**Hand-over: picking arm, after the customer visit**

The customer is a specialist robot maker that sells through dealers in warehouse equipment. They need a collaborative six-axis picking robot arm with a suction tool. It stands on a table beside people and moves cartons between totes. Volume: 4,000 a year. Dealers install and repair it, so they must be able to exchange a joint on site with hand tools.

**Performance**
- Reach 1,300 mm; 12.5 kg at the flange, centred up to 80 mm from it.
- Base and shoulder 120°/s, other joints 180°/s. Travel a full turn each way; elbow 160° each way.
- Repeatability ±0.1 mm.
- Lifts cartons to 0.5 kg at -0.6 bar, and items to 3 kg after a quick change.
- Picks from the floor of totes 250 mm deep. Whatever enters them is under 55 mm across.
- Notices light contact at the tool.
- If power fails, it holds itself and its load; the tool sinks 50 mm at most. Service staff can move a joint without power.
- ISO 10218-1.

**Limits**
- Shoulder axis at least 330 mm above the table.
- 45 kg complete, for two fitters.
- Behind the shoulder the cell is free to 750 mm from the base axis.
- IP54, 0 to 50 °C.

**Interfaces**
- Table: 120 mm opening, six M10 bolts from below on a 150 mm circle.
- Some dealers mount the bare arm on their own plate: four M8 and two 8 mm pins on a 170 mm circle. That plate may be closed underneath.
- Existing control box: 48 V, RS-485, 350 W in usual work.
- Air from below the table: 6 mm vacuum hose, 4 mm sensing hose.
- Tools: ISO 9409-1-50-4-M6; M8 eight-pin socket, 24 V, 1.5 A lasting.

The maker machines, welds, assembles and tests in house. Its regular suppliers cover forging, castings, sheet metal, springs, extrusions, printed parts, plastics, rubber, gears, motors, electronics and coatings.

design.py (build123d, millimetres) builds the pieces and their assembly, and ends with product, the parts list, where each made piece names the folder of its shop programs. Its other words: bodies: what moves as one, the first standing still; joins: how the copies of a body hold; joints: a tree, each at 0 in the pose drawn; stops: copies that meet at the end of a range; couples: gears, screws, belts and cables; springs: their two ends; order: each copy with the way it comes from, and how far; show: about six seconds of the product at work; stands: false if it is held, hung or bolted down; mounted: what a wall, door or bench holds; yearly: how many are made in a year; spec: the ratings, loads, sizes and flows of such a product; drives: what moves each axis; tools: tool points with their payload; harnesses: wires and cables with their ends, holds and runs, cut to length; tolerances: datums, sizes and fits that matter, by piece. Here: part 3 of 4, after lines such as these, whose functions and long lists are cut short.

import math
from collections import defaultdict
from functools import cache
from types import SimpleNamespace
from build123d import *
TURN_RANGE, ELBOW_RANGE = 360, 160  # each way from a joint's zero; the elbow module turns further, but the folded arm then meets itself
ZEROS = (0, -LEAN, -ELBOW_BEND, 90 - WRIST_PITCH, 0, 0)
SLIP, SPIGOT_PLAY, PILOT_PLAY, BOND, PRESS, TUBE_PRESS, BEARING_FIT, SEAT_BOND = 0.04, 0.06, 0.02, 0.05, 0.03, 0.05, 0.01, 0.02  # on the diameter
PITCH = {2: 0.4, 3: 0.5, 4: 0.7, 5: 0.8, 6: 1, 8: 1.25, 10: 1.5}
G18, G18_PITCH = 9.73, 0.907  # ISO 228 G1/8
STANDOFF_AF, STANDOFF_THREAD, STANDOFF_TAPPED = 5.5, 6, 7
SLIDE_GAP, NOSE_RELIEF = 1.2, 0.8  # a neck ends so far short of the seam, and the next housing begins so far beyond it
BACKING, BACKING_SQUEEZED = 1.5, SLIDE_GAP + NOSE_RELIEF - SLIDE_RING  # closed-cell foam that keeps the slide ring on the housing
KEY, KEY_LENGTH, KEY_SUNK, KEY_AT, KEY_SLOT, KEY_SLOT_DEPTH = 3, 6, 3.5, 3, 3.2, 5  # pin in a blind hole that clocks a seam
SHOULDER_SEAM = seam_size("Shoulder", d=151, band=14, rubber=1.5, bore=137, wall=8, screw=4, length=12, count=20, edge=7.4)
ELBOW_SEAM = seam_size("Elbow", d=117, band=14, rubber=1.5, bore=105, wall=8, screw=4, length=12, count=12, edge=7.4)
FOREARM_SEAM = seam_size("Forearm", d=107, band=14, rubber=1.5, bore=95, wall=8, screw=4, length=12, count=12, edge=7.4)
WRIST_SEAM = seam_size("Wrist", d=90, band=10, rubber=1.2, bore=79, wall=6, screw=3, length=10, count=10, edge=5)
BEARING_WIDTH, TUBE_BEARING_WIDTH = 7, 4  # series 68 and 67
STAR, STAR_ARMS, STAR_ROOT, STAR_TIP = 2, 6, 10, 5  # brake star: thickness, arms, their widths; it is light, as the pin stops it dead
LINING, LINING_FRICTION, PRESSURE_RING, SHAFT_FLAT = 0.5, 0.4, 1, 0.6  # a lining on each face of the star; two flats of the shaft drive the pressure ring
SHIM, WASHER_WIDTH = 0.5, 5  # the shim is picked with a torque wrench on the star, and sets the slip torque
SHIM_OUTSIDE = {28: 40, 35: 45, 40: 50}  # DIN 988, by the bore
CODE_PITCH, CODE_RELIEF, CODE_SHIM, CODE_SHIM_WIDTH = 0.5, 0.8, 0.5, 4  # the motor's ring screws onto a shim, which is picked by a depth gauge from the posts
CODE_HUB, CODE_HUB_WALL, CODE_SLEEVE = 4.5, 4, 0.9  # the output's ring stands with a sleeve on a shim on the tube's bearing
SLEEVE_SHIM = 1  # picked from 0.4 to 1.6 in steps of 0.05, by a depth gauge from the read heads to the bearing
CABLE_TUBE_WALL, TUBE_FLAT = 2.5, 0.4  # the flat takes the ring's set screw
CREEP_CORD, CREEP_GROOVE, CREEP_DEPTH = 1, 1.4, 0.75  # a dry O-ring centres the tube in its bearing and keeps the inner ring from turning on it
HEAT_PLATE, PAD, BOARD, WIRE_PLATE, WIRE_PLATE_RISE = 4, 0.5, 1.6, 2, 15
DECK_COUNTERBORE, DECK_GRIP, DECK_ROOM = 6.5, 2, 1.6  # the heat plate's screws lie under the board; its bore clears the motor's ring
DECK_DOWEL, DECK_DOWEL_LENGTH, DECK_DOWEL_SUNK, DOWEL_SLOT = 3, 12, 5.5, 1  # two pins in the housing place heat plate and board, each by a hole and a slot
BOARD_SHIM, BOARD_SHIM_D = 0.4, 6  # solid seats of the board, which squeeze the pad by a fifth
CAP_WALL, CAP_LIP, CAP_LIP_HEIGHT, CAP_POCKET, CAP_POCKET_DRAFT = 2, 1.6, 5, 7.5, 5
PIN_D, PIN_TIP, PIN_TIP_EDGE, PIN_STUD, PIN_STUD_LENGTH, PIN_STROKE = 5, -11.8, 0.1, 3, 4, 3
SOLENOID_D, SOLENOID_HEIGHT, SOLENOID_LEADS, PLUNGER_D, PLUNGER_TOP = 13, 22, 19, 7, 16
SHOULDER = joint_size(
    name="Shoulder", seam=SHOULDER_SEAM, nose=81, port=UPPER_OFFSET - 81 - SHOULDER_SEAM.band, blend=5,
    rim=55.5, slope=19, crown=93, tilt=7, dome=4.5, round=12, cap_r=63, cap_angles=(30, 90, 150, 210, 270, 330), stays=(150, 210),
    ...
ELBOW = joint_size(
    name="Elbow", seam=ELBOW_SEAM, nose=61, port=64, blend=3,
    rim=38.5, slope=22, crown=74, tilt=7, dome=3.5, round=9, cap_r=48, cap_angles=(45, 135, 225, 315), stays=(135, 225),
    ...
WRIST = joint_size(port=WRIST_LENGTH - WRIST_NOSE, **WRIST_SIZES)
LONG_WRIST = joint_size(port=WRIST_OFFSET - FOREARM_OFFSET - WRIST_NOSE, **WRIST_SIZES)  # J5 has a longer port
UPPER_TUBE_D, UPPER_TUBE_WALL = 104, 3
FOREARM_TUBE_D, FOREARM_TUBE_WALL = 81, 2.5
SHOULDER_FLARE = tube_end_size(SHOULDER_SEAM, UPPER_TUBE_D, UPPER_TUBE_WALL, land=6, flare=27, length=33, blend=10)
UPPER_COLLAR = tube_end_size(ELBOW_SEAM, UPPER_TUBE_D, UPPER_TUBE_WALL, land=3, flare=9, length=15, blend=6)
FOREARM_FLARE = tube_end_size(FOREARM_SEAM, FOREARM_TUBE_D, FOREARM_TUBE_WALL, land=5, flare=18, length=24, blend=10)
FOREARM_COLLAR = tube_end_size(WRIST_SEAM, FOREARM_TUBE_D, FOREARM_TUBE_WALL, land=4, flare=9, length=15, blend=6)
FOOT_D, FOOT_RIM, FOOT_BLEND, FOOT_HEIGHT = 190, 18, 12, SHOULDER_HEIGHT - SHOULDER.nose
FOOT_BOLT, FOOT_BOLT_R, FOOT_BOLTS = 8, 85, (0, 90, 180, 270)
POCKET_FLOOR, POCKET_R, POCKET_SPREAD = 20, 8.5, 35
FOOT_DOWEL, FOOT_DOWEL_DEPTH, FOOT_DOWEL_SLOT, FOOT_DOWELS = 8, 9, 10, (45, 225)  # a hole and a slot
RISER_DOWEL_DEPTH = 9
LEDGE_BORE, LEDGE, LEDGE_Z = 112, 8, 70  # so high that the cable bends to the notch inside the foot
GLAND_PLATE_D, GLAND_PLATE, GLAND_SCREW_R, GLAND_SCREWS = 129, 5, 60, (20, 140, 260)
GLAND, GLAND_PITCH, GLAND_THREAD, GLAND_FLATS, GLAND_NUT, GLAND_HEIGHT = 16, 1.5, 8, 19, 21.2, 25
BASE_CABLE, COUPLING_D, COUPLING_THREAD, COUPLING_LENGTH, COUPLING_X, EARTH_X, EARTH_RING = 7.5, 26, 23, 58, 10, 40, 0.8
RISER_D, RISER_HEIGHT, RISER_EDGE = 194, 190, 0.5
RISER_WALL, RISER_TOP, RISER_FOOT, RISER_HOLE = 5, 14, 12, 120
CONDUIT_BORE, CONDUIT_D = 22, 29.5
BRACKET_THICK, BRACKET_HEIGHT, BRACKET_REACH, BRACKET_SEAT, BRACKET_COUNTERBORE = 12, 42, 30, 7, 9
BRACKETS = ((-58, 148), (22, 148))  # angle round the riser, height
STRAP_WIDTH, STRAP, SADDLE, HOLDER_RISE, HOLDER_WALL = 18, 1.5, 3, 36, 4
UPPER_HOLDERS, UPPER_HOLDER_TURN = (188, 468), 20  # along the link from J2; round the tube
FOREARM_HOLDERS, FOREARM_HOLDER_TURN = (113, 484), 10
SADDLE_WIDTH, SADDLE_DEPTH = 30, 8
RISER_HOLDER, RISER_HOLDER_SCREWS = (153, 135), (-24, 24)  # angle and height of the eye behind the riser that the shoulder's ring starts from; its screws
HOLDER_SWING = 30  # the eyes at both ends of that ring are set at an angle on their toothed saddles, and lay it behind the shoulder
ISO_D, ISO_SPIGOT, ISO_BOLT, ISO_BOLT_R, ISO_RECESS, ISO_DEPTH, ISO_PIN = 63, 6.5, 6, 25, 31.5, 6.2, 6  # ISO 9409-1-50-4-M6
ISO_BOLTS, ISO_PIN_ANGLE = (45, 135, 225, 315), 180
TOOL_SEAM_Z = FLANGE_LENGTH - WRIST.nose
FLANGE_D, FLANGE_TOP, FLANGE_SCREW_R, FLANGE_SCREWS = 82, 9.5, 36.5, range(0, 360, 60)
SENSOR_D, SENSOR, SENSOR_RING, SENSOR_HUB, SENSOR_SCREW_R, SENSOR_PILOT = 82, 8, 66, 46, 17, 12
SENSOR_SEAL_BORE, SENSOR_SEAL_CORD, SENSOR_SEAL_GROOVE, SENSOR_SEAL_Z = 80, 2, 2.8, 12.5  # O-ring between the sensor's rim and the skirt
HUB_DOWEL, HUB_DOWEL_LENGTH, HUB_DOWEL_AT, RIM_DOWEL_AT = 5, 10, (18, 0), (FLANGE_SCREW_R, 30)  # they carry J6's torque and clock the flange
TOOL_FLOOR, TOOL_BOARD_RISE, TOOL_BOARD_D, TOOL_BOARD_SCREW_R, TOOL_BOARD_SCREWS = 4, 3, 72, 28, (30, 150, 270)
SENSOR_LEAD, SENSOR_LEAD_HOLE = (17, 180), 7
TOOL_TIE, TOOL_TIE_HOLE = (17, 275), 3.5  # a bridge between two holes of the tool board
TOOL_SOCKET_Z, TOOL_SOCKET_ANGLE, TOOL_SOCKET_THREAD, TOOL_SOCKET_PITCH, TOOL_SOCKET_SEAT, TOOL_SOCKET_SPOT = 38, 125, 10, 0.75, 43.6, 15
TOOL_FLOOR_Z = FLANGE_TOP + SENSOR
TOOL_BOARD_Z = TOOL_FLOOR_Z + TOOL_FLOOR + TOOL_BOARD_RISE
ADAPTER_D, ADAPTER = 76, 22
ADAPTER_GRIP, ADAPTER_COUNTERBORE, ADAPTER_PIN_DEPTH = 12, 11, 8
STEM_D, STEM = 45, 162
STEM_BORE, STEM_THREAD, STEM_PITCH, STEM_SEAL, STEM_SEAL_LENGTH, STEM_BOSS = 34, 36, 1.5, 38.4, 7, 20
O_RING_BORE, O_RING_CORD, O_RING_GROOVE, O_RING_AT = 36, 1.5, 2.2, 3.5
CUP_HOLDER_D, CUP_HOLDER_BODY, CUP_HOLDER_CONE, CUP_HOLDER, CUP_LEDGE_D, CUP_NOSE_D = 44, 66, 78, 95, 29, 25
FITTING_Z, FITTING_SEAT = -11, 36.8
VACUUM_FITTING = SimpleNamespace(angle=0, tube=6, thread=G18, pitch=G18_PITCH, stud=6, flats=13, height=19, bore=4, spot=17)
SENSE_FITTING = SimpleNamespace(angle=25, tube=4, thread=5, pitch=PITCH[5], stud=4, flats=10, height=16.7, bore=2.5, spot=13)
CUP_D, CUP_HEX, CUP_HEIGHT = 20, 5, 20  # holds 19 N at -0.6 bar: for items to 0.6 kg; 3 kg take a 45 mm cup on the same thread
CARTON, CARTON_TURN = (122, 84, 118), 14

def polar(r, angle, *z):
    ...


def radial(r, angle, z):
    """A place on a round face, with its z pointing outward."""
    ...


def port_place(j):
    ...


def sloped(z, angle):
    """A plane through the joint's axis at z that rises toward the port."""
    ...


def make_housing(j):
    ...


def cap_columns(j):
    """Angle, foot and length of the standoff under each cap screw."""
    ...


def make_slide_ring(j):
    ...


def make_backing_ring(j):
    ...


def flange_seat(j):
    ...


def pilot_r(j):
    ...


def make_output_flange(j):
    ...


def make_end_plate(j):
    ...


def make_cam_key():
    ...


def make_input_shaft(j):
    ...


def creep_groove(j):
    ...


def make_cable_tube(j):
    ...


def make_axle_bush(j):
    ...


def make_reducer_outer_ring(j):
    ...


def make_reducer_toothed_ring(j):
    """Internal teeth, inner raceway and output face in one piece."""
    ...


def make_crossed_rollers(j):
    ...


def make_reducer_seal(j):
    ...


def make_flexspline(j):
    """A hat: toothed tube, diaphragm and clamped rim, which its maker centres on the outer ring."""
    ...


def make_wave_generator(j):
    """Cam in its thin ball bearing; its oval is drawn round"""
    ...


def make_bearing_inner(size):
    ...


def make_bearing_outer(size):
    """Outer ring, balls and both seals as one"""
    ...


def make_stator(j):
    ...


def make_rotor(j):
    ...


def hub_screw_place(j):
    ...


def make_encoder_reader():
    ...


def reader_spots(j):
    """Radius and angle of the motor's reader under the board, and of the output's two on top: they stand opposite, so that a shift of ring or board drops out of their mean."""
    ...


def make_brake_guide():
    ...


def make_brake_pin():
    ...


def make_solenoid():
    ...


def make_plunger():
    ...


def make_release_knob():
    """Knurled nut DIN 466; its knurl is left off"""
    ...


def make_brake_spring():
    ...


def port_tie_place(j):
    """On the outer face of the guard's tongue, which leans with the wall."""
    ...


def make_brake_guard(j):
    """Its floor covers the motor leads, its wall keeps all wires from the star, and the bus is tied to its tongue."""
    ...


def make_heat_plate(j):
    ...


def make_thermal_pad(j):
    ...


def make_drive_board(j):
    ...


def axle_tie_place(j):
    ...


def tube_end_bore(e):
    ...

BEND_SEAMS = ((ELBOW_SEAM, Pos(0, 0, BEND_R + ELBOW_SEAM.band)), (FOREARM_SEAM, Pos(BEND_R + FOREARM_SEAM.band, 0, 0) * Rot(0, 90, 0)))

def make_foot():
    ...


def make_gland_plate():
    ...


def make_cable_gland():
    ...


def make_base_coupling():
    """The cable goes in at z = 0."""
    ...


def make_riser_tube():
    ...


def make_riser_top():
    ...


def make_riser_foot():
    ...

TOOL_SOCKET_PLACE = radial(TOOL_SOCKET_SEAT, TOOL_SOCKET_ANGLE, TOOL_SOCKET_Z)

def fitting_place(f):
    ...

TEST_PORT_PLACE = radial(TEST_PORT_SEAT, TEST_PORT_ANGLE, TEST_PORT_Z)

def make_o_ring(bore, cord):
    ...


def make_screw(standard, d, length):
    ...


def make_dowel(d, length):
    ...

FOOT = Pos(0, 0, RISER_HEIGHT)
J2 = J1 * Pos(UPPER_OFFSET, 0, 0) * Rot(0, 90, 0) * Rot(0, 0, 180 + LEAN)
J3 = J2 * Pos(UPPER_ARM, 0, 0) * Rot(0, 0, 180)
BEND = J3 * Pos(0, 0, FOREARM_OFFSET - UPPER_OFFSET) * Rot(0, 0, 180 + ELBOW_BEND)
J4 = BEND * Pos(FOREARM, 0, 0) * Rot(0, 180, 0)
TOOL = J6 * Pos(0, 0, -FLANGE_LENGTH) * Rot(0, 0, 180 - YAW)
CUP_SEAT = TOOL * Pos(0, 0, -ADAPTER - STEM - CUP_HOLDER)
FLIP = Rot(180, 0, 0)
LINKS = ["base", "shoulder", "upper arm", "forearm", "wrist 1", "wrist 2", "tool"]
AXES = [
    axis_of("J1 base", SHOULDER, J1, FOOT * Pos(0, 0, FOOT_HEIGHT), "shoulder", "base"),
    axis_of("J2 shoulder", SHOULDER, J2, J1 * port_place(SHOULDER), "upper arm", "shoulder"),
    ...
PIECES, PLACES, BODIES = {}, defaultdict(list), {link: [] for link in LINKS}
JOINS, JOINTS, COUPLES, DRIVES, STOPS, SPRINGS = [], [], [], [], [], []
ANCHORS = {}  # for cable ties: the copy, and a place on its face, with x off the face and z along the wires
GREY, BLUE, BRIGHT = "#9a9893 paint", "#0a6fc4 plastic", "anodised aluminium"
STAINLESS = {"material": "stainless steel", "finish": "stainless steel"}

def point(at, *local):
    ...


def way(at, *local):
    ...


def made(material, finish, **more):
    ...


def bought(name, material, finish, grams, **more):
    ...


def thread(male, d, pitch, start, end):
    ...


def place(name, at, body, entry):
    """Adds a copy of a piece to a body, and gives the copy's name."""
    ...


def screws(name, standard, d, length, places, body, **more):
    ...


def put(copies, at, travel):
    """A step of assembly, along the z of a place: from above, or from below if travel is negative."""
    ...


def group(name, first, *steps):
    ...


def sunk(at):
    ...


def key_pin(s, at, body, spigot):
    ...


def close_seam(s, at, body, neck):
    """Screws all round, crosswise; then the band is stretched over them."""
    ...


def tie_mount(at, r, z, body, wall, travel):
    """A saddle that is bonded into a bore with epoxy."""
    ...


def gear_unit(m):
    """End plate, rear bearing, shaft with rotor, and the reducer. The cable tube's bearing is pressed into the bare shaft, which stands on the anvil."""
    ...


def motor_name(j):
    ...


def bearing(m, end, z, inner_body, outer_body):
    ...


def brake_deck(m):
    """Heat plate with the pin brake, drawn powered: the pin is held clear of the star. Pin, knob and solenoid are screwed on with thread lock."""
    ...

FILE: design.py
def brake_stack(m):
    """The star slips between two linings, pressed by ring, wave washer, shim and circlip. The motor's encoder ring, screwed on with a weak thread lock, comes off to free them."""
    j, n, body, star_body = m.size, m.size.name, f"{m.name} rotor", f"{m.name} brake star"
    level = lambda z: m.at * Pos(0, 0, z)
    ring = f"{j.star_bore} x {j.washer_d}"
    lining = bought(f"friction washer {ring} x {LINING}, dry, friction {LINING_FRICTION}", "aramid and phenolic lining", "dark brown plastic", 0.6)
    tapped = [thread(False, j.code_bore, CODE_PITCH, (0, 0, j.z_motor_code + CODE_RELIEF), (0, 0, j.z_shaft_end))]
    stack = [place(f"{n} brake lining", level(j.z_star - LINING), body, lining),
             place(f"{n} brake star, slips at {j.brake_nm} N m", level(j.z_star), star_body, made("spring steel", "steel")),
             place(f"{n} brake lining", level(j.z_star + STAR), body, lining),
             place(f"{n} pressure ring", level(j.z_pressure), body, made("spring steel", "steel")),
             place(f"{n} wave washer", level(j.z_pressure + PRESSURE_RING), body,
                   bought(f"wave spring washer {ring} x {j.wave}, {j.wave_newtons:g} N", "spring steel", "bright steel", 4.5 * j.wave, flexible=True)),
             place(f"{n} shim", level(j.z_clip - SHIM), body, bought(f"shim ring DIN 988 {j.star_bore} x {SHIM_OUTSIDE[j.star_bore]} x {SHIM}", "steel", "steel", 2.5)),
             place(f"{n} circlip", level(j.z_clip), body, bought(f"shaft circlip DIN 471 {j.star_bore} x {j.clip}", "spring steel", "blackened spring steel", 4, flexible=True)),
             place(f"{n} encoder shim", level(j.z_motor_code - CODE_SHIM), body, bought(f"shim ring {j.code_bore} x {j.code_bore + 2 * CODE_SHIM_WIDTH} x {CODE_SHIM}", "steel", "steel", 1.7)),
             place(f"{n} motor encoder ring", m.at, body, bought(f"magnetic encoder ring {j.motor_code_d}, threaded bore {j.code_bore}, axial track", "steel", "blackened steel", 18, threads=tapped))]
    JOINTS.append({"name": star_body, "type": "hinge", "on": body, "moves": star_body, "at": point(level(j.z_star + STAR / 2)), "axis": way(m.at), "holds_by": [stack[2], stack[1]]})
    return [put(copy, m.at, 70) for copy in stack]


def drive_board(m):
    """Board with its encoder readers, screwed to the heat plate on its pad; output encoder ring, standoffs and wire plate. The standoffs go in with thread lock."""
    j, at, n, body = m.size, m.at, m.size.name, m.housing
    (under_r, under_a), *over_spots = reader_spots(j)

    def standoff(a, z, length):
        threads = [thread(True, 3, PITCH[3], (0, 0, -0.75), (0, 0, -STANDOFF_THREAD)), thread(False, 3, PITCH[3], (0, 0, length), (0, 0, length - STANDOFF_TAPPED))]
        return place(f"Standoff {length}", at * Pos(*polar(j.cap_r, a, z)), body,
                     bought(f"male-female hexagon standoff M3 x {length} + {STANDOFF_THREAD}, brass", "brass", "brass", round(0.22 * length, 1), threads=threads))

    pad = place(f"{n} thermal pad", at * Pos(0, 0, j.z_deck), body, made("silicone", "grey rubber"))
    m.board = place(f"{n} drive board", at * Pos(0, 0, j.z_board), body, made("FR4", "green"))
    under = place("Motor encoder reader", at * Rot(0, 0, under_a) * Pos(under_r, 0, j.z_board) * FLIP, body, bought("incremental magnetic encoder read head, 3.3 V, board mount", "epoxy", "black plastic", 0.3))
    over = [place("Output encoder reader", at * Rot(0, 0, a) * Pos(r, 0, j.z_parts), body, bought("absolute magnetic encoder read head, 18 bit SSI, 3.3 V, board mount", "epoxy", "black plastic", 0.3))
            for r, a in over_spots]
    hub = hub_screw_place(j)
    gap_shim = place(f"{n} output encoder shim", at * Pos(0, 0, j.z_shaft_end), m.output, bought(f"shim ring {j.steady[1]} x {j.steady[1] + 2} x {SLEEVE_SHIM}", "steel", "steel", 0.5))
    ring = place(f"{n} output encoder ring", at, m.output, bought(f"absolute magnetic encoder ring {j.output_code_d}, bore {j.steady[1]}, axial track, on a hub", "steel", "blackened steel", 26,
                                                                    threads=[thread(False, 3, PITCH[3], point(hub), point(hub, 0, 0, -CODE_HUB_WALL))]))
    set_screw = screws("Encoder set screw, thread lock", "ISO4026", 3, CODE_HUB_WALL, [at * hub * Pos(0, 0, -TUBE_FLAT)], m.output)
    shims = [place("Board shim", at * Pos(*polar(r, a, j.z_deck)), body, bought(f"shim washer 3.2 x {BOARD_SHIM_D} x {BOARD_SHIM}", "stainless steel", "steel", 0.06)) for r, a in j.board_screws]
    board_screws = screws("Drive board screw, thread lock", "ISO7380", 3, 6, [at * Pos(*polar(r, a, j.z_parts)) for r, a in j.board_screws], body)
    lower = [standoff(a, j.z_deck, WIRE_PLATE_RISE if a in j.stays else length) for a, _, length in cap_columns(j)]
    upper = [standoff(a, foot, length) for a, foot, length in cap_columns(j) if a in j.stays]
    m.wire_plate = place(f"{n} wire plate", at * Rot(0, 0, j.tab) * Pos(0, 0, j.z_wire), body, made("aluminium 5052-H32", "aluminium"))
    JOINS.extend([reader, m.board, "solder"] for reader in (under, *over))
    return group(f"{m.name} board", m.board, put(under, at, -5), put(over, at, 5)), [
        *(put(copies, at, 70) for copies in (pad, shims, f"@{m.name} board", board_screws, gap_shim, ring)), put(set_screw, at * hub, 6), *(put(copies, at, 70) for copies in (lower, m.wire_plate, upper))]

def joint_module(m):
    """One joint, built on the bench up to its cap."""
    j, at, n = m.size, m.at, m.size.name
    m.out = m.seam * Pos(0, 0, j.nose)
    on, m.moved = sorted((m.housing, m.output), key=LINKS.index)
    span = [ZEROS[AXES.index(m)] + side * (ELBOW_RANGE if j is ELBOW else TURN_RANGE) for side in (-1, 1)]
    JOINTS.append({"name": m.name, "type": "hinge", "on": on, "moves": m.moved, "at": point(at, 0, 0, j.z_rollers), "axis": way(at), "range": span})
    m.case = place("Long wrist housing" if j is LONG_WRIST else f"{n} housing", at, m.housing, made("aluminium A380", GREY))
    m.stator = place(f"{n} motor stator", at, m.housing, bought(motor_name(j), "laminated silicon steel, potted copper", "copper", j.grams["stator"]))
    dowels = [place("Heat plate dowel", at * Pos(*polar(j.post_r, a, j.z_post - DECK_DOWEL_SUNK)), m.housing, {"bought": f"ISO2338 {DECK_DOWEL}x{DECK_DOWEL_LENGTH}"}) for a in j.dowels]
    m.guard = place(f"{n} brake guard", at, m.housing, made("PA6-GF30", "black plastic"))
    groups = gear_unit(m)
    ring_screws = screws(f"{n} reducer screw, thread lock", "ISO4762", j.screw, j.ring_screw, [at * Pos(*polar(j.ring_screw_r, a, j.z_ring)) * FLIP for a in j.gear_angles], m.housing)
    inner, outer = bearing(m, "front", j.z_front, f"{m.name} rotor", m.output)
    flange = place(f"{n} output flange", m.out, m.output, made("aluminium 7075-T6", "aluminium"))
    m.tube = place(f"{n} cable tube", at, m.output, made("aluminium 6061-T6", "aluminium"))
    creep_ring = place(f"{n} tube O ring", at * Pos(0, 0, j.z_steady + TUBE_BEARING_WIDTH / 2), m.output, {"bought": f"ORING {creep_groove(j)[0]}x{CREEP_CORD}"})
    bush = place(f"{n} axle bush", at * Pos(0, 0, j.z_mouth), m.output, made("PA6", "white plastic"))
    out_screws = screws(f"{n} flange screw, thread lock", "ISO4762", j.screw, j.out_screw, [m.out * Pos(*polar(j.out_screw_r, a, flange_seat(j))) * FLIP for a in j.gear_angles], m.output)
    slide = place(f"{n} slide ring", m.seam, m.output, made("PTFE", "dark grey plastic"))
    backing = place(f"{n} backing ring", m.seam * Pos(0, 0, BACKING_SQUEEZED - BACKING - SLIDE_GAP), m.output, made("foam", "black foam"))
    JOINS.extend([[m.stator, m.case, "glue"], [inner, m.shaft, "press"], [outer, flange, "glue"], [m.tube, flange, "press"],
                  [bush, m.tube, "glue"], [m.guard, m.case, "glue"], *([dowel, m.case, "press"] for dowel in dowels)])
    DRIVES.append({"joint": m.name, "by": [m.stator, m.rotor], "rated": j.rated, "peak": j.peak, "speed": j.speed, "brake": True})
    groups += [group(f"{m.name} output", flange, put(m.tube, at, 20), put(creep_ring, at, 25), put(bush, at, -10), put(slide, at, -20), put(backing, at, -20),
                     key_pin(j.seam, m.seam, m.output, flange)), *brake_deck(m)]
    board_group, board_steps = drive_board(m)
    return [*groups, board_group,
            group(m.name, m.case, put(dowels, at, 60), put(m.stator, at, -110), put(m.guard, at, 80), put(f"@{m.name} gear", at, -130), put(ring_screws, at, -80), put([inner, outer], at, -20),
                  put(f"@{m.name} output", at, -140), put(out_screws, at, -35), *brake_stack(m), put(f"@{m.name} deck", at, 80),
                  put(screws("Heat plate screw, thread lock", "ISO7380", 3, 8, [at * Pos(*polar(j.post_r, a, j.z_post + DECK_GRIP)) for a in j.posts], m.housing), at, 60), *board_steps)]


def mount_module(m, neck):
    """Its output spigot goes into the neck of the link before it."""
    return [put(f"@{m.name}", m.seam, 30), *close_seam(m.size.seam, m.seam, m.output, neck)]


def arm_tube(name, body, *ends):
    """A tube with an end welded on at each side; the seams are dressed flush."""
    (_, first, at), entry = ends[0], made("aluminium 6061-T6", BRIGHT)
    tube, steps, pins = place(f"{name} tube", at * Pos(0, 0, first.length), body, entry), [], []
    for end_name, e, seam in ends:
        end = place(end_name, seam, body, entry)
        JOINS.append([end, tube, "weld"])
        steps.append(put(end, seam, -20))
        pins += [key_pin(e.seam, seam, body, end), tie_mount(seam, tube_end_bore(e), e.length + 1, body, end, -60)]
    return group(name, tube, *steps, *pins)


COUPLING = Pos(COUPLING_X, 0, COUPLING_D / 2) * Rot(0, -90, 0)


def riser_and_foot():
    """The gland plate is bedded in sealant. The coupling lies in the riser, and is drawn out under the table to be plugged."""
    steel, ground, ledge = made("mild steel S235", "#dcdcd2 paint"), Location(), FOOT * Pos(0, 0, LEDGE_Z)
    ring, tube, top = place("Riser foot", ground, "base", steel), place("Riser tube", ground, "base", steel), place("Riser top", FOOT * Pos(0, 0, -RISER_TOP), "base", steel)
    dowels = [place("Foot dowel", FOOT * Pos(*polar(FOOT_BOLT_R, a, -RISER_DOWEL_DEPTH)), "base", {"bought": f"ISO2338 {FOOT_DOWEL}x16"}) for a in FOOT_DOWELS]
    foot = place("Foot", FOOT, "base", made("aluminium 6061-T6", BRIGHT))
    plate = place("Gland plate", ledge, "base", made("aluminium 5052-H32", "aluminium"))
    gland = place("Cable gland", ledge * FLIP, "base", {"bought": f"GLAND M{GLAND}"})
    coupling = place("Base coupling", COUPLING, "base", bought("M23 cable coupling, plug with 9 pins, 250 V", "brass", "nickel", 95))
    earth = screws("Earth screw", "ISO4762", 4, 6, [ledge * Pos(EARTH_X, 0, GLAND_PLATE + EARTH_RING)], "base")  # its ring terminal is the toothed, locking kind
    plate_screws = screws("Gland plate screw, thread lock", "ISO10642", 3, 12, [sunk(ledge * Pos(*polar(GLAND_SCREW_R, a, GLAND_PLATE))) for a in GLAND_SCREWS], "base")
    bolts = screws("Foot bolt, thread lock", "ISO4762", FOOT_BOLT, 35, [FOOT * Pos(*polar(FOOT_BOLT_R, a, POCKET_FLOOR)) for a in FOOT_BOLTS], "base", finish="zinc steel")
    JOINS.extend([[ring, tube, "weld"], [top, tube, "weld"], *([d, top, "press"] for d in dowels)])
    return [{"put": [ring]}, put(tube, ground, 20), put(top, ground, 20), put(dowels, ground, 25), put(foot, ground, 40), put(bolts, ground, 110),
            group("gland plate", plate, put(gland, ground, -20), put(earth, ground, 15)), put(coupling, ground, 300), put("@gland plate", ground, 60), put(plate_screws, ground, 40)]


def tool_flange_unit():
    floor, board_at, socket_at = TOOL_FLOOR_Z + TOOL_FLOOR, TOOL * Pos(0, 0, TOOL_BOARD_Z), TOOL * TOOL_SOCKET_PLACE
    tapped = [*(thread(False, 4, PITCH[4], polar(SENSOR_SCREW_R, a, TOOL_FLOOR_Z), polar(SENSOR_SCREW_R, a, FLANGE_TOP + 1.5)) for a in ISO_BOLTS),
              *(thread(False, 3, PITCH[3], polar(FLANGE_SCREW_R, a, FLANGE_TOP), polar(FLANGE_SCREW_R, a, TOOL_FLOOR_Z - 1)) for a in FLANGE_SCREWS)]
    body = place("Tool body", TOOL, "tool", made("aluminium 6061-T6", BRIGHT))
    sensor = place("Force sensor", TOOL, "tool", bought("six-axis force torque sensor, 100 N, 10 N m, 3.3 V serial", "stainless steel", "steel", 180, threads=tapped))
    flange = place("Tool flange", TOOL, "tool", made("aluminium 7075-T6", BRIGHT))
    socket = place("Tool socket", socket_at, "tool", bought("circular connector M8 A, 8 pins, panel, 30 V, with leads", "brass", "nickel", 7,
                                                           threads=[thread(True, TOOL_SOCKET_THREAD, TOOL_SOCKET_PITCH, (0, 0, 0), (0, 0, -5))]))
    seal = place("Sensor O ring", TOOL * Pos(0, 0, SENSOR_SEAL_Z), "tool", {"bought": f"ORING {SENSOR_SEAL_BORE}x{SENSOR_SEAL_CORD}"})
    hub_dowel = place("Sensor hub dowel", TOOL * Pos(*polar(*HUB_DOWEL_AT, floor - HUB_DOWEL_LENGTH)), "tool", {"bought": f"ISO2338 {HUB_DOWEL}x{HUB_DOWEL_LENGTH}"})
    rim_dowel = place("Key pin", TOOL * Pos(*polar(*RIM_DOWEL_AT, ISO_SPIGOT)), "tool", {"bought": f"ISO2338 {KEY}x{KEY_LENGTH}"})
    board = place("Tool board", board_at, "tool", made("FR4", "green"))
    ANCHORS[board] = board, board_at * radial(*TOOL_TIE, BOARD) * Rot(0, 0, 180)
    JOINS.extend([[hub_dowel, body, "press"], [rim_dowel, flange, "press"]])
    return [group("sensor", sensor, put(seal, TOOL, -10)), group("flange", flange, put(rim_dowel, TOOL, 10)), group(
        "tool flange", body, put(hub_dowel, TOOL, -25), put("@sensor", TOOL, -25),
        put(screws("Sensor screw, thread lock", "ISO10642", 4, 10, [sunk(TOOL * Pos(*polar(SENSOR_SCREW_R, a, floor))) for a in ISO_BOLTS], "tool"), TOOL, 50),
        put("@flange", TOOL, -15),
        put(screws("Tool flange screw, thread lock", "ISO10642", 3, 8, [sunk(TOOL * Pos(*polar(FLANGE_SCREW_R, a, ISO_SPIGOT)) * FLIP) for a in FLANGE_SCREWS], "tool"), TOOL, -20),
        put([place("Tool board spacer", TOOL * Pos(*polar(TOOL_BOARD_SCREW_R, a, floor)), "tool", bought("aluminium round spacer M3 x 3, plain", "aluminium", "aluminium", 0.2)) for a in TOOL_BOARD_SCREWS], TOOL, 40),
        put(board, TOOL, 40),
        put(screws("Tool board screw, thread lock", "ISO7380", 3, 8, [board_at * Pos(*polar(TOOL_BOARD_SCREW_R, a, BOARD)) for a in TOOL_BOARD_SCREWS], "tool"), TOOL, 45),
        put(socket, socket_at, 15))]


def suction_tool():
    """Air goes from the cup through holder, stem and adapter to the fittings. The stem's two threads get a weak thread lock."""
    black, stem_at, holder_at = "#1c1c1e anodised aluminium", TOOL * Pos(0, 0, -ADAPTER), CUP_SEAT * Pos(0, 0, CUP_HOLDER)
    boss = lambda male, z, sense: thread(male, STEM_THREAD, STEM_PITCH, (0, 0, z + sense * (STEM_SEAL_LENGTH + 3)), (0, 0, z + sense * STEM_BOSS))
    cup_name, o_ring = f"bellows suction cup {CUP_D} mm, 1.5 folds, G1/8 male", {"bought": f"ORING {O_RING_BORE}x{O_RING_CORD}"}
    adapter = place("Tool adapter", TOOL, "tool", made("aluminium 6061-T6", black, threads=[boss(True, -ADAPTER, -1)]))
    pin = place("Adapter dowel", TOOL * Pos(*polar(ISO_BOLT_R, ISO_PIN_ANGLE, -7)), "tool", {"bought": f"ISO2338 {ISO_PIN}x12"})
    stem = place("Tool stem", stem_at, "tool", made("aluminium 6061-T6", black, threads=[boss(False, 0, -1), boss(False, -STEM, 1)]))
    holder = place("Cup holder", holder_at, "tool", made("aluminium 6061-T6", "#0a4f96 anodised aluminium", threads=[boss(True, 0, 1)]))
    rings = [place("Stem O ring", at, "tool", o_ring) for at in (stem_at * Pos(0, 0, -O_RING_AT), holder_at * Pos(0, 0, O_RING_AT))]
    cup = [place("Cup nipple", CUP_SEAT, "tool", bought(cup_name, "brass", "nickel", 11.6, threads=[thread(True, G18, G18_PITCH, (0, 0, 0), (0, 0, 7.5))])),
           place("Suction cup", CUP_SEAT, "tool", bought(cup_name, "silicone rubber", "#1466c8 rubber", 1.4, flexible=True))]
    fittings = [put(place(name, TOOL * fitting_place(f), "tool", bought(f"push-in pneumatic fitting {port}, {f.tube} mm tube, straight", "brass", "nickel", 2 * f.tube,
                                                                       threads=[thread(True, f.thread, f.pitch, (0, 0, 0), (0, 0, -f.stud))])), TOOL * fitting_place(f), 15)
                for name, port, f in (("Vacuum fitting", "G1/8", VACUUM_FITTING), ("Sensing fitting", "M5", SENSE_FITTING))]
    JOINS.append([pin, adapter, "press"])
    return [group("adapter", adapter, put(pin, TOOL, 15), put(rings[0], TOOL, -25), *fittings), put("@adapter", TOOL, -20),
            put(screws("Adapter screw, thread lock", "ISO4762", ISO_BOLT, 20, [TOOL * Pos(*polar(ISO_BOLT_R, a, -ADAPTER_GRIP)) * FLIP for a in ISO_BOLTS], "tool"), TOOL, -55), put(stem, TOOL, -30),
            group("cup holder", holder, put(rings[1], TOOL, 25), put(screws("Test port screw, thread sealant", "ISO7380", 5, 8, [holder_at * TEST_PORT_PLACE], "tool", **STAINLESS), holder_at * TEST_PORT_PLACE, 15), put(cup, TOOL, -15)),
            put("@cup holder", TOOL, -30)]


def conduit_holders():
    """Steps, and the eyes in the conduit's order: copy, middle and direction."""
    steps, eyes = [], []
    for angle, z in reversed(BRACKETS):
        seat = radial(RISER_D / 2 + BRACKET_SEAT, angle, z)
        at = Rot(0, 0, angle) * Pos(RISER_D / 2, BRACKET_THICK / 2, z) * Rot(90, 0, 0)
        bracket = place("Conduit bracket", at, "base", made("aluminium 6061-T6", "#77797b anodised aluminium"))
        steps += [put(bracket, seat, 20), put(screws("Bracket screw, thread lock", "ISO4762", 5, BRACKET_SEAT + RISER_WALL, [seat], "base"), seat, 65)]
        eyes.append((bracket, point(at, BRACKET_REACH, 0, BRACKET_THICK / 2), way(at)))
    at = Rot(0, 0, RISER_HOLDER[0]) * Pos(0, 0, RISER_HOLDER[1])
    heads = [at * radial(RISER_D / 2 + SADDLE_DEPTH, 0, z) for z in RISER_HOLDER_SCREWS]
    holder = place("Riser conduit holder", at, "base", bought(f"indexing conduit clip {CONDUIT_D} with screw-on saddle and steel sleeves", "PA6", "black plastic", 30))
    steps += [put(holder, heads[0], 20), put(screws("Holder screw, thread lock", "ISO7380", 5, 14, heads, "base"), heads[0], 65)]
    eyes.append((holder, point(at, RISER_D / 2 + HOLDER_RISE, 0, 0), way(at * Rot(HOLDER_SWING, 0, 0))))
    for name, link, body, d, spots, turn, swings in (("Upper arm", J2, "upper arm", UPPER_TUBE_D, UPPER_HOLDERS, UPPER_HOLDER_TURN, (-HOLDER_SWING, 0)),
                                                     ("Forearm", BEND, "forearm", FOREARM_TUBE_D, FOREARM_HOLDERS, FOREARM_HOLDER_TURN, (0, 0))):
        for x, swing in zip(spots, swings):
            at = link * Pos(x, 0, 0) * Rot(0, 90, 0) * Rot(0, 0, turn - 90)
            holder = place(f"{'Shoulder' if swing else name} conduit holder", at, body,
                           bought(f"{'indexing ' if swing else ''}conduit clip {CONDUIT_D} with saddle for a {d} mm tube", "PA6", "black plastic", 20))
            strap = place(f"{name} strap", at, body, bought(f"hook-and-loop strap {STRAP_WIDTH} wide for a {d} mm tube", "nylon webbing", "black fabric", 7, flexible=True))
            JOINS.extend([[strap, f"{name} tube-1", "tie"], [strap, holder, "tie"]])  # closed by hook and loop
            steps += [put(holder, at * Rot(0, 90, 0), 20), {"put": [strap], "in_place": "wound"}]
            eyes.append((holder, point(at, d / 2 + HOLDER_RISE, 0, 0), way(at * Rot(swing, 0, 0))))
    return steps, eyes


A1, A2, A3, A4, A5, A6 = AXES
UPPER_SEAMS, FOREARM_SEAMS = (J2 * port_place(SHOULDER), J3 * port_place(ELBOW)), (BEND * BEND_SEAMS[1][1], J4 * port_place(WRIST))
ORDER = [*riser_and_foot(), *(step for m in AXES for step in joint_module(m))]
ORDER += [
    *mount_module(A1, "Foot-1"),
    *mount_module(A2, A1.case),
    arm_tube("Upper arm", "upper arm", ("Shoulder flare", SHOULDER_FLARE, UPPER_SEAMS[0]), ("Upper arm collar", UPPER_COLLAR, UPPER_SEAMS[1])),
    put("@Upper arm", UPPER_SEAMS[0], 30), *close_seam(SHOULDER_SEAM, UPPER_SEAMS[0], "upper arm", A2.case),
    put(f"@{A3.name}", UPPER_SEAMS[1], -30), *close_seam(ELBOW_SEAM, UPPER_SEAMS[1], "upper arm", A3.case),
    put(place("Elbow bend", BEND, "forearm", made("aluminium A356", GREY)), A3.seam, -30), *close_seam(ELBOW_SEAM, A3.seam, "forearm", "Elbow bend-1"),
    arm_tube("Forearm", "forearm", ("Forearm flare", FOREARM_FLARE, FOREARM_SEAMS[0]), ("Forearm collar", FOREARM_COLLAR, FOREARM_SEAMS[1])),
    group("outer arm", "@Forearm", put(f"@{A4.name}", FOREARM_SEAMS[1], -30), *close_seam(WRIST_SEAM, FOREARM_SEAMS[1], "forearm", A4.case)),
    put("@outer arm", FOREARM_SEAMS[0], 30), *close_seam(FOREARM_SEAM, FOREARM_SEAMS[0], "forearm", "Elbow bend-1"),
    put(f"@{A5.name}", A4.seam, -30), *close_seam(WRIST_SEAM, A4.seam, "wrist 1", A5.case),
    put(f"@{A6.name}", A5.seam, -30), *close_seam(WRIST_SEAM, A5.seam, "wrist 2", A6.case),
    *tool_flange_unit(), put("@tool flange", A6.seam, -30), *close_seam(WRIST_SEAM, A6.seam, "tool", "Tool body-1"),
]
for m in AXES:
    rim = m.at * sloped(m.size.rim, m.size.slope).location
    heads = [m.at * Pos(*polar(m.size.cap_r, a, foot + n + CAP_WALL)) for a, foot, n in cap_columns(m.size)]
    ORDER += [put(place(f"{m.size.name} cap gasket", rim, m.housing, made("foam", "black foam")), m.at, 70),
              put(place(f"{m.size.name} cap", m.at, m.housing, made("ASA", BLUE)), m.at, 60),
              put(screws("Cap screw, nylon patch", "ISO7380", 3, 8, heads, m.housing, **STAINLESS), m.at, 20)]
HOLDER_STEPS, EYES = conduit_holders()
ORDER += [*suction_tool(), *HOLDER_STEPS,
          put(place("Carton", CUP_SEAT * Pos(0, 0, -CUP_HEX - CUP_HEIGHT) * Rot(0, 0, CARTON_TURN), "tool", bought("carton of goods", "card", "black paint", 250, prop=True)), TOOL, -20)]


# ================================================================ registers and faces that are held closer than the machines' usual scatter
def register(z, d, size, at=Location(), **more):
    return {"at": point(at, 0, 0, z), "d": round(d, 2), "size": size, **more}


def face(r, z, angle=90):
    return {"at": point(Location(), *polar(r, angle, z)), "place": 0.05}


def neck_register(s, at):
    return register(s.z_screw, s.bore, "H8", at)


def spigot_register(s, at):
    return register(s.z_screw, s.bore - SPIGOT_PLAY, "h7", at)


def tolerance(*features, datum=None):
    return {"general": "ISO 2768-mK", "features": list(features), **({"datums": [datum["at"]]} if datum else {})}


TOLERANCES = {
    "Foot": tolerance(neck_register(SHOULDER_SEAM, Pos(0, 0, FOOT_HEIGHT))),
    "Elbow bend": tolerance(*(neck_register(s, at) for s, at in BEND_SEAMS)),
    "Tool body": tolerance(neck_register(WRIST_SEAM, Pos(0, 0, TOOL_SEAM_Z)), register(TOOL_FLOOR_Z + 1, SENSOR_PILOT, "H7"), register(SENSOR_SEAL_Z, FLANGE_D + 1, "H8")),
    "Tool flange": tolerance(register(1, ISO_RECESS, "H7"), register(1, ISO_D, "h8"), register(FLANGE_TOP + 0.3, SENSOR_RING - SLIP, "h7")),
    "Tool adapter": tolerance(register(1, ISO_RECESS - SLIP, "h7")),
    "Brake guide": tolerance(register(0, PIN_D, "H7")),
    "Brake pin": tolerance(register(0, PIN_D - SLIP, "h7")),
    **{name: tolerance(spigot_register(e.seam, Location()))
       for name, e in (("Shoulder flare", SHOULDER_FLARE), ("Upper arm collar", UPPER_COLLAR), ("Forearm flare", FOREARM_FLARE), ("Forearm collar", FOREARM_COLLAR))}}
for name, j in (("Shoulder", SHOULDER), ("Elbow", ELBOW), ("Wrist", WRIST), ("Long wrist", LONG_WRIST)):
    TOLERANCES[f"{name} housing"] = tolerance(
        register(j.z_hat, j.gear_d, "H8"), register(j.z_stack, j.motor_d + BOND, "H8"), neck_register(j.seam, port_place(j)),
        face(j.r - 1, j.z_lip), face(j.post_r + 2.5, j.z_post, j.posts[0]), datum=face(j.motor_d / 2 + 2, j.z_seat))
    TOLERANCES[f"{j.name} end plate"] = tolerance(
        register(j.z_plate - 0.3, 2 * j.hat_pilot_r - PILOT_PLAY, "js6"), register(j.z_rear + 1, j.rear[2] + SEAT_BOND, "JS6"),
        face(j.hat_pilot_r + 1, j.z_plate), face(j.rear[2] / 2 - 1, j.z_rear + BEARING_WIDTH), datum=face(j.motor_d / 2 + 2, j.z_seat))
    TOLERANCES[f"{j.name} output flange"] = tolerance(
        spigot_register(j.seam, Pos(0, 0, j.z_nose)), register(j.z_out + 1, 2 * pilot_r(j) - PILOT_PLAY, "js6"), register(j.z_front + 1, j.front[2] + SEAT_BOND, "JS6"),
        register(j.z_mouth + 1, j.tube_d - 1, "H7"), face(j.seam.bore / 2 + 0.3, j.z_nose - SLIDE_GAP), datum=face(j.race_r, j.z_out))
    TOLERANCES[f"{j.name} input shaft"] = tolerance(
        register(j.z_front + 1, j.front[1] + BEARING_FIT, "js5"), register(j.z_teeth + 1, j.cam_bore + PRESS, "js5"), register(j.z_rear + 2, j.rear[1] + BEARING_FIT, "js5"),
        register(j.z_stack, j.rotor_bore - BOND, "h8"), register(j.z_star, j.star_bore - SLIP, "h8"), register(j.z_steady + 1, j.steady[2] - BEARING_FIT, "JS6", position=0.01),
        face(j.washer_d / 2 - 1, j.z_star - LINING), face(j.steady[2] / 2 - 0.3, j.z_steady), datum=face(j.rear[1] / 2 + 0.6, j.z_rear + BEARING_WIDTH))
    TOLERANCES[f"{j.name} input shaft"]["datums"].append([0, (j.rear[1] + BEARING_FIT) / 2, j.z_rear + 2])
    TOLERANCES[f"{j.name} cable tube"] = tolerance(register(j.z_mouth + 1, j.tube_d - 1 + TUBE_PRESS, "js7"), register(j.z_steady + 1, j.steady[1] - PILOT_PLAY, "js7"))

# ================================================================ wiring
# 48 V comes from the control box to the base coupling, and goes beside the twisted RS-485 pair from board to board through all six axles. The arm takes 350 W in usual work.
# The box's electronic breaker passes 12 A without end and 30 A for 2 s, which is a lift by J2 and J3 at rated torque and speed; moves are planned within that.
# As far as the elbow each pole is three AWG20 wires on three Nano-Fit contacts of 6 A. A slow 6.3 A fuse on the elbow board guards the two AWG24 wires a pole beyond it.
# The pair has JST GH plugs of its own. All plugs are crimped and tested on the bench, and pass the axle bushes; a module comes off when its plugs are drawn and its ties cut.
# A full turn twists the supply wires by 2130 degrees a metre in a shoulder's axle and 3100 in a wrist's, if their straight stretch takes it all; they bear 2550 and 3440.
# Each drive board makes 12 V, 1 A (gate drivers, brake) and 3.3 V, 0.2 A (both controllers, transceiver, the three encoder readers, which sit on it).
# Motor: three-phase bridge, socket J3, the stator's leads; shoulder, elbow and wrist take 15, 12 and 5.5 A at rated torque, and 18, 13 and 7.4 A at peak.
# What the motors give back when they slow down goes to a resistor in the control box.
# Brake: socket J4, the solenoid's leads; 12 V, 0.8 A to pull in, then chopped to 0.37 A (2 W).
# Each drive has two controllers that both read encoders, currents and bus. Either stops the joint alone: the first by the bridge and the brake's low side, the second by the 12 V of gate drivers and brake.
# Stop: the button is on the control box's pendant. The motors brake the arm; then the box cuts the 48 V and lays its resistor across the bus.
# Below 42 V the 12 V converters shut down by themselves, so that a sinking arm can't feed its solenoids, and the springs drop all six brake pins.
# Each joint's zero and its encoder's run-out are measured on the finished arm, again after a change of board, and kept in the control box. Both controllers store the count of turns whenever it changes.
# The tool board, behind a 2 A fuse, makes 3.3 V for the force sensor (J2). A converter of its own gives the tool socket (J3) 0, 12 or 24 V; a shunt holds it to 2 A, and a second fuse backs that up.
# The controller reads that current, and turns the converter off after a second above the 1.5 A that an M8 pin bears without end. Both outputs limit their own current.
# Protective earth goes from the base coupling to its own screw in the foot.
HARNESSES, BREAKER_AMPS, WRIST_FUSE_AMPS, TOOL_AMPS = [], 12, 6.3, 2
PLUG_TOP, WIRE_ARCH = {"VH": 14, "MR30": 18, "Nano-Fit": 17, "GH": 8}, 9  # above the board, above the plug
BUS_PLUG = {"keyed": "by their number of pins; like sockets of one board are wired alike"}


def supply_line(count, size, d, amps, net="+48V"):
    """Its wires lie loose beside the pair in an axle, so that each takes the twist by itself. d is the whole bundle's."""
    wires = [(pole, f"{size} PTFE flex {colour}", round(amps / count, 2)) for pole, colour in ((net, "red"), ("GND", "black")) for _ in range(count)]
    return SimpleNamespace(wires=wires, d=d)


INNER_BUS, OUTER_BUS = (3, "AWG20", 4.2), (2, "AWG24", 2.8)
PAIR = [("BUS_A", "AWG26 PTFE flex white", 0.05), ("BUS_B", "AWG26 PTFE flex blue", 0.05)]  # twisted from plug to plug; within the bundle it is drawn straight
BUS_SOCKETS = {"supply": {"axle": "J1", "port": "J2", "tool": "J1"}, "data": {"axle": "J5", "port": "J6", "tool": "J4"}}


def at_polar(m, r, angle, z):
    return point(m.at, *polar(r, angle, z))


def wire_end(copy, by, at, pitch, **more):
    return {"on": copy, "by": by, "at": point(at), "out": way(at), "row": way(at, 0, 1, 0), "pitch": pitch, **more}


def plug_top(j, name):
    return j.z_parts + PLUG_TOP[j.sockets[name].split()[0]]


def joint_leads(m):
    """Motor leads under the guard's floor, out by its arch, and up the housing's wall, to which they are glued before the deck goes in; and the solenoid's leads."""
    j, top = m.size, plug_top(m.size, "motor")
    wall_r, notch_r, (plug_r, plug_a), (brake_r, brake_a), (inner, outer) = j.room_r - 1.5, j.motor_d / 2 + 8, j.plugs["motor"], j.plugs["brake"], j.lengths["motor"]
    HARNESSES.append({
        "name": f"{m.name} motor", "after": m.stator,
        "ends": {"stator": wire_end(m.stator, "lead", m.at * radial(j.lead_r, j.leads, j.z_leads), 2.4), "drive": {"board": m.board, "ref": "J3", "after": f"@{m.name} board"}},
        "holds": {"wall": {"by": "glue", "on": m.case, "at": at_polar(m, wall_r, j.leads, j.z_deck), "along": way(m.at), "after": m.guard}},
        "runs": [{"via": ["stator", inner, at_polar(m, j.guard_r + 3, j.leads, j.z_leads), at_polar(m, wall_r, j.leads, j.z_post - 6), "wall",
                          outer, at_polar(m, notch_r, j.leads, top), at_polar(m, (notch_r + plug_r) / 2, (j.leads + plug_a) / 2, top + WIRE_ARCH), "drive"], "dressed": True}],
        "wires": [[f"PH_{phase}", f"stator.{pin}", f"drive.{pin}", f"{j.lead_size} PTFE {colour}", j.motor_amps] for pin, (phase, colour) in enumerate(zip("UVW", ("yellow", "red", "black")), 1)]})
    HARNESSES.append({
        "name": f"{m.name} brake", "after": f"@{m.name} board",
        "ends": {"coil": wire_end(m.solenoid, "lead", m.brake_at * radial(SOLENOID_D / 2, j.brake[1] + math.copysign(90, brake_a - j.brake[1]), SOLENOID_LEADS), 2), "drive": {"board": m.board, "ref": "J4"}},
        "runs": [["coil", j.lengths["brake"], at_polar(m, brake_r, brake_a, j.z_deck + SOLENOID_LEADS), "drive"]],
        "wires": [["+12V_SAFE", "coil.1", "drive.1", "AWG26 PTFE red", 0.37], ["BRAKE", "coil.2", "drive.2", "AWG26 PTFE black", 0.37]]})


def tie(line, copy, at, **more):
    return {"tie": copy, "at": point(at, line.d / 2 + 0.2, 0, 0), "along": way(at), **more}


def branches(name, hold, board, socket, arches, **more):
    """Supply and pair part at a tie, and each arches to its own plug on a board."""
    ends = {f"{name} {kind}": {"board": board, "ref": refs[socket], **more} for kind, refs in BUS_SOCKETS.items()}
    runs = [{"via": [end, *arch, f"{name} tie"], **cover} for end, arch, cover in zip(ends, arches, ({}, {"cover": "twisted"}))]
    return SimpleNamespace(tie=f"{name} tie", hold=hold, ends=ends, runs=runs)


def board_side(line, m, socket, after, name=None):
    """The two plugs on a drive board, and their tie at the axle or the port."""
    j = m.size
    copy, at = (m.wire_plate, axle_tie_place(j)) if socket == "axle" else (m.guard, port_tie_place(j))
    plugs, tied = (polar(*j.plugs[socket], plug_top(j, socket)), polar(*j.data[socket], j.z_parts + PLUG_TOP["GH"])), at.position
    arches = [[length, point(m.at, (x + tied.X) / 2, y / 2, max(top, tied.Z) + 6)] for length, (x, y, top) in zip(j.lengths[socket], plugs)]
    return branches(name or socket, tie(line, copy, m.at * at, after=after), m.board, socket, arches, after=after, **BUS_PLUG)


def down_the_axle(m):
    return [point(m.at, 0, 0, z) for z in (m.size.z_seat, m.size.z_mouth + 3)]


def bus_pins(line, side):
    """Each wire's pin at one side, supply first."""
    return [f"{end}.{pin + 1}" for end, wires in zip(side.ends, (line.wires, PAIR)) for pin in range(len(wires))]


def bus(name, line, after, near, far, runs, **anchors):
    """Supply and pair from board to board: one bundle of fine-stranded wires that is tied on both sides of each joint."""
    HARNESSES.append({"name": f"{name} bus", "after": after, "ends": {**near.ends, **far.ends},
                      "holds": {near.tie: near.hold, far.tie: far.hold, **{hold: tie(line, *ANCHORS[copy]) for hold, copy in anchors.items()}},
                      "runs": [*near.runs, *runs, *far.runs],
                      "wires": [[net, a, b, wire, amps] for (net, wire, amps), a, b in zip(line.wires + PAIR, bus_pins(line, near), bus_pins(line, far))]})


def bus_through(name, line, m, onward, after, length):
    """Through the axle of one joint, and into the side port of its neighbour."""
    near, far = board_side(line, m, "axle", after), board_side(line, onward, "port", after)
    bus(name, line, after, near, far, [[near.tie, length, *down_the_axle(m), far.tie]])


def bus_along(name, line, near, lead_in, length, lead_out, far, flare, collar):
    """Through a tube, sleeved between its two saddles."""
    near, far = board_side(line, *near), board_side(line, *far)
    runs = [[near.tie, *lead_in, "flare"], {"via": ["flare", length, "collar"], "cover": "braid"}, ["collar", *lead_out, far.tie]]
    bus(name, line, ANCHORS[collar][0], near, far, runs, flare=flare, collar=collar)


def tool_bus(line):
    arches = ([55, point(TOOL, 22, -17, 49), point(TOOL, 15, -25, 45), point(TOOL, 8, -28, 34)], [34, point(TOOL, -6, -28, 40), point(TOOL, -1, -28, 36)])
    near, far = board_side(line, A6, "axle", "@tool flange"), branches("tool", tie(line, *ANCHORS["Tool board-1"]), "Tool board-1", "tool", arches)
    bus("Tool", line, "Tool board-1", near, far, [[near.tie, 150, *down_the_axle(A6), far.tie]])

def base_cable():
    """The gland is slid onto it on the bench, before the coupling, and grips its jacket on the axis; the cores go on, straight up J1's axle."""
    line, gland = supply_line(*INNER_BUS, BREAKER_AMPS), FOOT * Pos(0, 0, LEDGE_Z)
    z_grip, z_strip = (GLAND_THREAD - GLAND_HEIGHT) / 2, GLAND_THREAD + 2
    side = board_side(line, A1, "axle", f"@{A1.name}")
    cores = [(net, pin, wire, amps) for (net, wire, amps), pin in zip(line.wires + PAIR, bus_pins(line, side))] + [("PE", "earth.1", "AWG16 PTFE flex green-yellow", 0)]
    HARNESSES.append({
        "name": "Base cable", "after": "@gland plate",
        "ends": {"coupling": {"on": "Base coupling-1", "drawn": "Base coupling-1", "by": "M23 9", "at": point(COUPLING), "out": way(COUPLING * FLIP), "fitted_in_place": True},
                 "strip": {"by": "strip", "at": point(gland, 0, 0, z_strip), "along": way(gland)}, **side.ends,
                 "earth": {"on": "Earth screw-1", "by": "ring M4", "at": point(gland, EARTH_X, 0, GLAND_PLATE), "out": [0, 1, 0], "row": [0, 0, 1]}},
        "holds": {"gland": {"by": "Cable gland-1", "at": point(gland, 0, 0, z_grip), "along": way(gland)}, side.tie: side.hold},
        "runs": [["coupling", 290, [58, 0, 55], [35, 0, 130], [4, 0, 200], "gland", z_strip - z_grip, "strip"], ["strip", 80, point(gland, 6, 10, 16), point(gland, 28, 32, 10), "earth"],
                 ["strip", 184, *reversed(down_the_axle(A1)), side.tie], *side.runs],
        "cables": [{"kind": "9x0.5 screened cable with a twisted pair", "d": BASE_CABLE, "from": "coupling", "to": "strip",
                    "cores": [[net, str(pin), str(pin), f"{wire.split()[-1]} {wire.split()[0]}", amps] for pin, (net, _, wire, amps) in enumerate(cores, 1)]}],
        "wires": [[net, f"strip.{pin}", end, wire, amps] for pin, (net, end, wire, amps) in enumerate(cores, 1)]})


for m in AXES:
    joint_leads(m)

# In both tubes and in the tool flange the lines are tied while these are open; their plugs are threaded on as each joint is mounted.
base_cable()
bus_through("Shoulder", supply_line(*INNER_BUS, BREAKER_AMPS), A2, A1, f"@{A2.name}", 242)
bus_along("Upper arm", supply_line(*INNER_BUS, BREAKER_AMPS), (A2, "port", "@Upper arm", "lower"), [112, point(J2, 78, 0, 14)], 405, [95, point(J3, 62, 0, 8)],
          (A3, "port", f"@{A3.name}", "upper"), "Shoulder flare-1", "Upper arm collar-1")
bus_along("Forearm", supply_line(*OUTER_BUS, WRIST_FUSE_AMPS, "+48V_FUSED>+48V"), (A3, "axle", "@outer arm"), [265, *down_the_axle(A3), point(BEND, 20, 0, 34)], 415, [75, point(J4, 46, 0, 4)],
          (A4, "port", f"@{A4.name}"), "Forearm flare-1", "Forearm collar-1")
bus_through("Wrist 1", supply_line(*OUTER_BUS, WRIST_FUSE_AMPS), A4, A5, f"@{A5.name}", 167)
bus_through("Wrist 2", supply_line(*OUTER_BUS, WRIST_FUSE_AMPS), A5, A6, f"@{A6.name}", 153)
tool_bus(supply_line(*OUTER_BUS, TOOL_AMPS, "+48V>+48V_IN"))
HARNESSES += [
    {"name": "Force sensor", "after": "Tool board-1",
     "ends": {"sensor": wire_end("Force sensor-1", "lead", TOOL * Pos(*polar(*SENSOR_LEAD, TOOL_FLOOR_Z)), 1), "board": {"board": "Tool board-1", "ref": "J2", "fitted_in_place": True}},
     "runs": [["sensor", 50, point(TOOL, *polar(*SENSOR_LEAD, TOOL_BOARD_Z + 10)), point(TOOL, *polar(21, 207, TOOL_BOARD_Z + 20)), "board"]],
     "wires": [[net, f"sensor.{pin}", f"board.{pin}", f"AWG26 PTFE {colour}", 0.04] for pin, (net, colour) in enumerate((("+3V3", "red"), ("GND", "black"), ("FT_TX", "white"), ("FT_RX", "green")), 1)]},
    {"name": "Tool socket", "after": "Tool socket-1",
     "ends": {"socket": wire_end("Tool socket-1", "lead", TOOL * TOOL_SOCKET_PLACE * Pos(0, 0, -5) * FLIP, 0.95), "board": {"board": "Tool board-1", "ref": "J3", "fitted_in_place": True}},
     "runs": [["socket", 38, point(TOOL, *polar(23, 110, TOOL_BOARD_Z + 20)), "board"]],
     "wires": [[net, f"socket.{pin}", f"board.{pin}", f"AWG26 PTFE {colour}", {"+24V_TOOL": TOOL_AMPS, "GND": TOOL_AMPS, "DO1": 0.7, "DO0": 0.7}.get(net, 0.01)]
               for pin, (net, colour) in enumerate(zip(("AI2", "AI3", "DI1", "DI0", "+24V_TOOL", "DO1", "DO0", "GND"), ("white", "brown", "green", "yellow", "grey", "pink", "blue", "red")), 1)]},
]

# Vacuum and sensing hoses come from the ejector under the table, in a corrugated conduit as far as the wrist.
# Each stretch: its cut length, then the places that the fitter leads it through.
RISER_RUN = [233, [40, 140, 100], [90, 100, 144], "eye1", 176, [124, -40, 148], "eye2", 366, [-10, -125, 135], [-85, -95, 105], [-125, -15, 80]]
SHOULDER_LOOP = [1600, [-105, 160, 260], [-120, 300, 335], [-130, 455, 350], [-95, 605, 300], [-5, 665, 190], [95, 580, 110], [110, 425, 135],
                 [60, 315, 230], [-20, 250, 355]]  # up beside J1, then a ring behind the shoulder, which a full turn of J1 or J2 winds up
UPPER_RUN = [285]
ELBOW_LOOP = [900, [-275, 320, 790], [-230, 375, 830], [-130, 330, 830], [-125, 240, 820], [-180, 170, 795], [-260, 90, 790], [-300, 50, 860],
              [-240, 70, 930]]  # it hangs in front of the bend, and gets there round the back of the upper arm, so that it opens without a kink as the elbow folds over
FOREARM_RUN = [372, [-10, 30, 885]]
WRIST_LOOP = [1050, [330, -75, 830], [480, -50, 750], [530, -30, 725], [580, -5, 710], [605, 40, 685], [595, 85, 655], [550, 115, 625], [495, 110, 620],
              [450, 80, 630], [435, 30, 650], [455, -15, 680], [505, -40, 690], [525, 0, 660], [510, 22, 639]]  # the hoses stay tied through both bows beside the tool
HOSE_FORK, VACUUM_TAIL, SENSING_TAIL = 100, 44, 64  # the last tie from the tool's axis, and each hose from there to its fitting
HARNESSES.append({
    "name": "Air",
    "ends": {"table": {"by": "open", "at": [20, 150, 4], "out": [0, 0, 1]},
             **{name: {"on": f"{name.capitalize()} fitting-1", "by": "fitting", "at": point(TOOL * fitting_place(f), 0, 0, f.height), "out": way(TOOL * fitting_place(f))}
                for name, f in (("vacuum", VACUUM_FITTING), ("sensing", SENSE_FITTING))}},
    "holds": {**{f"eye{k}": {"by": copy, "at": at, "along": along} for k, (copy, at, along) in enumerate(EYES, 1)},
              "fork": {"at": point(TOOL, HOSE_FORK, 0, FITTING_Z), "along": way(TOOL * fitting_place(VACUUM_FITTING))}},
    "runs": [{"via": ["table", *RISER_RUN, "eye3", *SHOULDER_LOOP, "eye4", *UPPER_RUN, "eye5", *ELBOW_LOOP, "eye6", *FOREARM_RUN, "eye7"], "cover": f"conduit {CONDUIT_BORE}"},
             {"via": ["eye7", *WRIST_LOOP, "fork"], "cover": "ties"}, ["fork", VACUUM_TAIL, "vacuum"], ["fork", SENSING_TAIL, "sensing"]],
    "cables": [{"kind": "dark blue PU hose 6x4", "d": 6, "from": "table", "to": "vacuum"}, {"kind": "blue PU hose 4x2.5", "d": 4, "from": "table", "to": "sensing"}]})


def copies(name, piece):
    return [at * piece for at in PLACES[name]]


if __name__ == "__main__":
    assembly = Compound(children=[
        *copies("Riser foot", make_riser_foot()),  # Riser foot
        *copies("Riser tube", make_riser_tube()),  # Riser tube
        *copies("Riser top", make_riser_top()),  # Riser top
        *copies("Foot dowel", make_dowel(8, 16)),  # Foot dowel
        *copies("Foot", make_foot()),  # Foot
        *copies("Gland plate", make_gland_plate()),  # Gland plate
        *copies("Cable gland", make_cable_gland()),  # Cable gland
        *copies("Base coupling", make_base_coupling()),  # Base coupling
        *copies("Earth screw", make_screw("ISO4762", 4, 6)),  # Earth screw
        *copies("Gland plate screw, thread lock", make_screw("ISO10642", 3, 12)),  # Gland plate screw, thread lock
        *copies("Foot bolt, thread lock", make_screw("ISO4762", 8, 35)),  # Foot bolt, thread lock
        *copies("Shoulder housing", make_housing(SHOULDER)),  # Shoulder housing
        *copies("Heat plate dowel", make_dowel(DECK_DOWEL, DECK_DOWEL_LENGTH)),  # Heat plate dowel
        *copies("Shoulder motor stator", make_stator(SHOULDER)),  # Shoulder motor stator
        *copies("Shoulder brake guard", make_brake_guard(SHOULDER)),  # Shoulder brake guard
        *copies("Shoulder end plate", make_end_plate(SHOULDER)),  # Shoulder end plate
        *copies("Shoulder input shaft", make_input_shaft(SHOULDER)),  # Shoulder input shaft
        *copies("Cam key", make_cam_key()),  # Cam key
        *copies("Shoulder motor rotor", make_rotor(SHOULDER)),  # Shoulder motor rotor
        *copies("Bearing 6809 inner ring", make_bearing_inner(SHOULDER.rear)),  # Bearing 6809 inner ring
        *copies("Bearing 6809 outer ring", make_bearing_outer(SHOULDER.rear)),  # Bearing 6809 outer ring
        *copies("Shoulder flexspline", make_flexspline(SHOULDER)),  # Shoulder flexspline
        *copies("Shoulder wave generator", make_wave_generator(SHOULDER)),  # Shoulder wave generator
        *copies("Shoulder reducer outer ring", make_reducer_outer_ring(SHOULDER)),  # Shoulder reducer outer ring
        *copies("Shoulder crossed rollers", make_crossed_rollers(SHOULDER)),  # Shoulder crossed rollers
        *copies("Shoulder reducer lip seal", make_reducer_seal(SHOULDER)),  # Shoulder reducer lip seal
        *copies("Shoulder reducer toothed ring", make_reducer_toothed_ring(SHOULDER)),  # Shoulder reducer toothed ring
        *copies("Shoulder reducer screw, thread lock", make_screw("ISO4762", 5, 55)),  # Shoulder reducer screw, thread lock
        *copies("Bearing 6808 inner ring", make_bearing_inner(SHOULDER.front)),  # Bearing 6808 inner ring
        *copies("Bearing 6808 outer ring", make_bearing_outer(SHOULDER.front)),  # Bearing 6808 outer ring
        *copies("Shoulder output flange", make_output_flange(SHOULDER)),  # Shoulder output flange
        *copies("Shoulder cable tube", make_cable_tube(SHOULDER)),  # Shoulder cable tube
        *copies("Shoulder tube O ring", make_o_ring(creep_groove(SHOULDER)[0], CREEP_CORD)),  # Shoulder tube O ring
        *copies("Shoulder axle bush", make_axle_bush(SHOULDER)),  # Shoulder axle bush
        *copies("Bearing 6705 inner ring", make_bearing_inner(SHOULDER.steady)),  # Bearing 6705 inner ring
        *copies("Bearing 6705 outer ring", make_bearing_outer(SHOULDER.steady)),  # Bearing 6705 outer ring
        *copies("Shoulder flange screw, thread lock", make_screw("ISO4762", 5, 20)),  # Shoulder flange screw, thread lock
        *copies("Shoulder slide ring", make_slide_ring(SHOULDER)),  # Shoulder slide ring
        *copies("Shoulder backing ring", make_backing_ring(SHOULDER)),  # Shoulder backing ring
        *copies("Key pin", make_dowel(KEY, KEY_LENGTH)),  # Key pin
        *copies("Shoulder heat plate", make_heat_plate(SHOULDER)),  # Shoulder heat plate
        *copies("Brake guide", make_brake_guide()),  # Brake guide
        *copies("Brake pin", make_brake_pin()),  # Brake pin
        *copies("Brake solenoid plunger", make_plunger()),  # Brake solenoid plunger
        *copies("Brake spring", make_brake_spring()),  # Brake spring
        *copies("Brake solenoid", make_solenoid()),  # Brake solenoid
        *copies("Brake release knob", make_release_knob()),  # Brake release knob
        *copies("Shoulder thermal pad", make_thermal_pad(SHOULDER)),  # Shoulder thermal pad
        *copies("Shoulder drive board", make_drive_board(SHOULDER)),  # Shoulder drive board
        *copies("Motor encoder reader", make_encoder_reader()),  # Motor encoder reader
        *copies("Output encoder reader", make_encoder_reader()),  # Output encoder reader
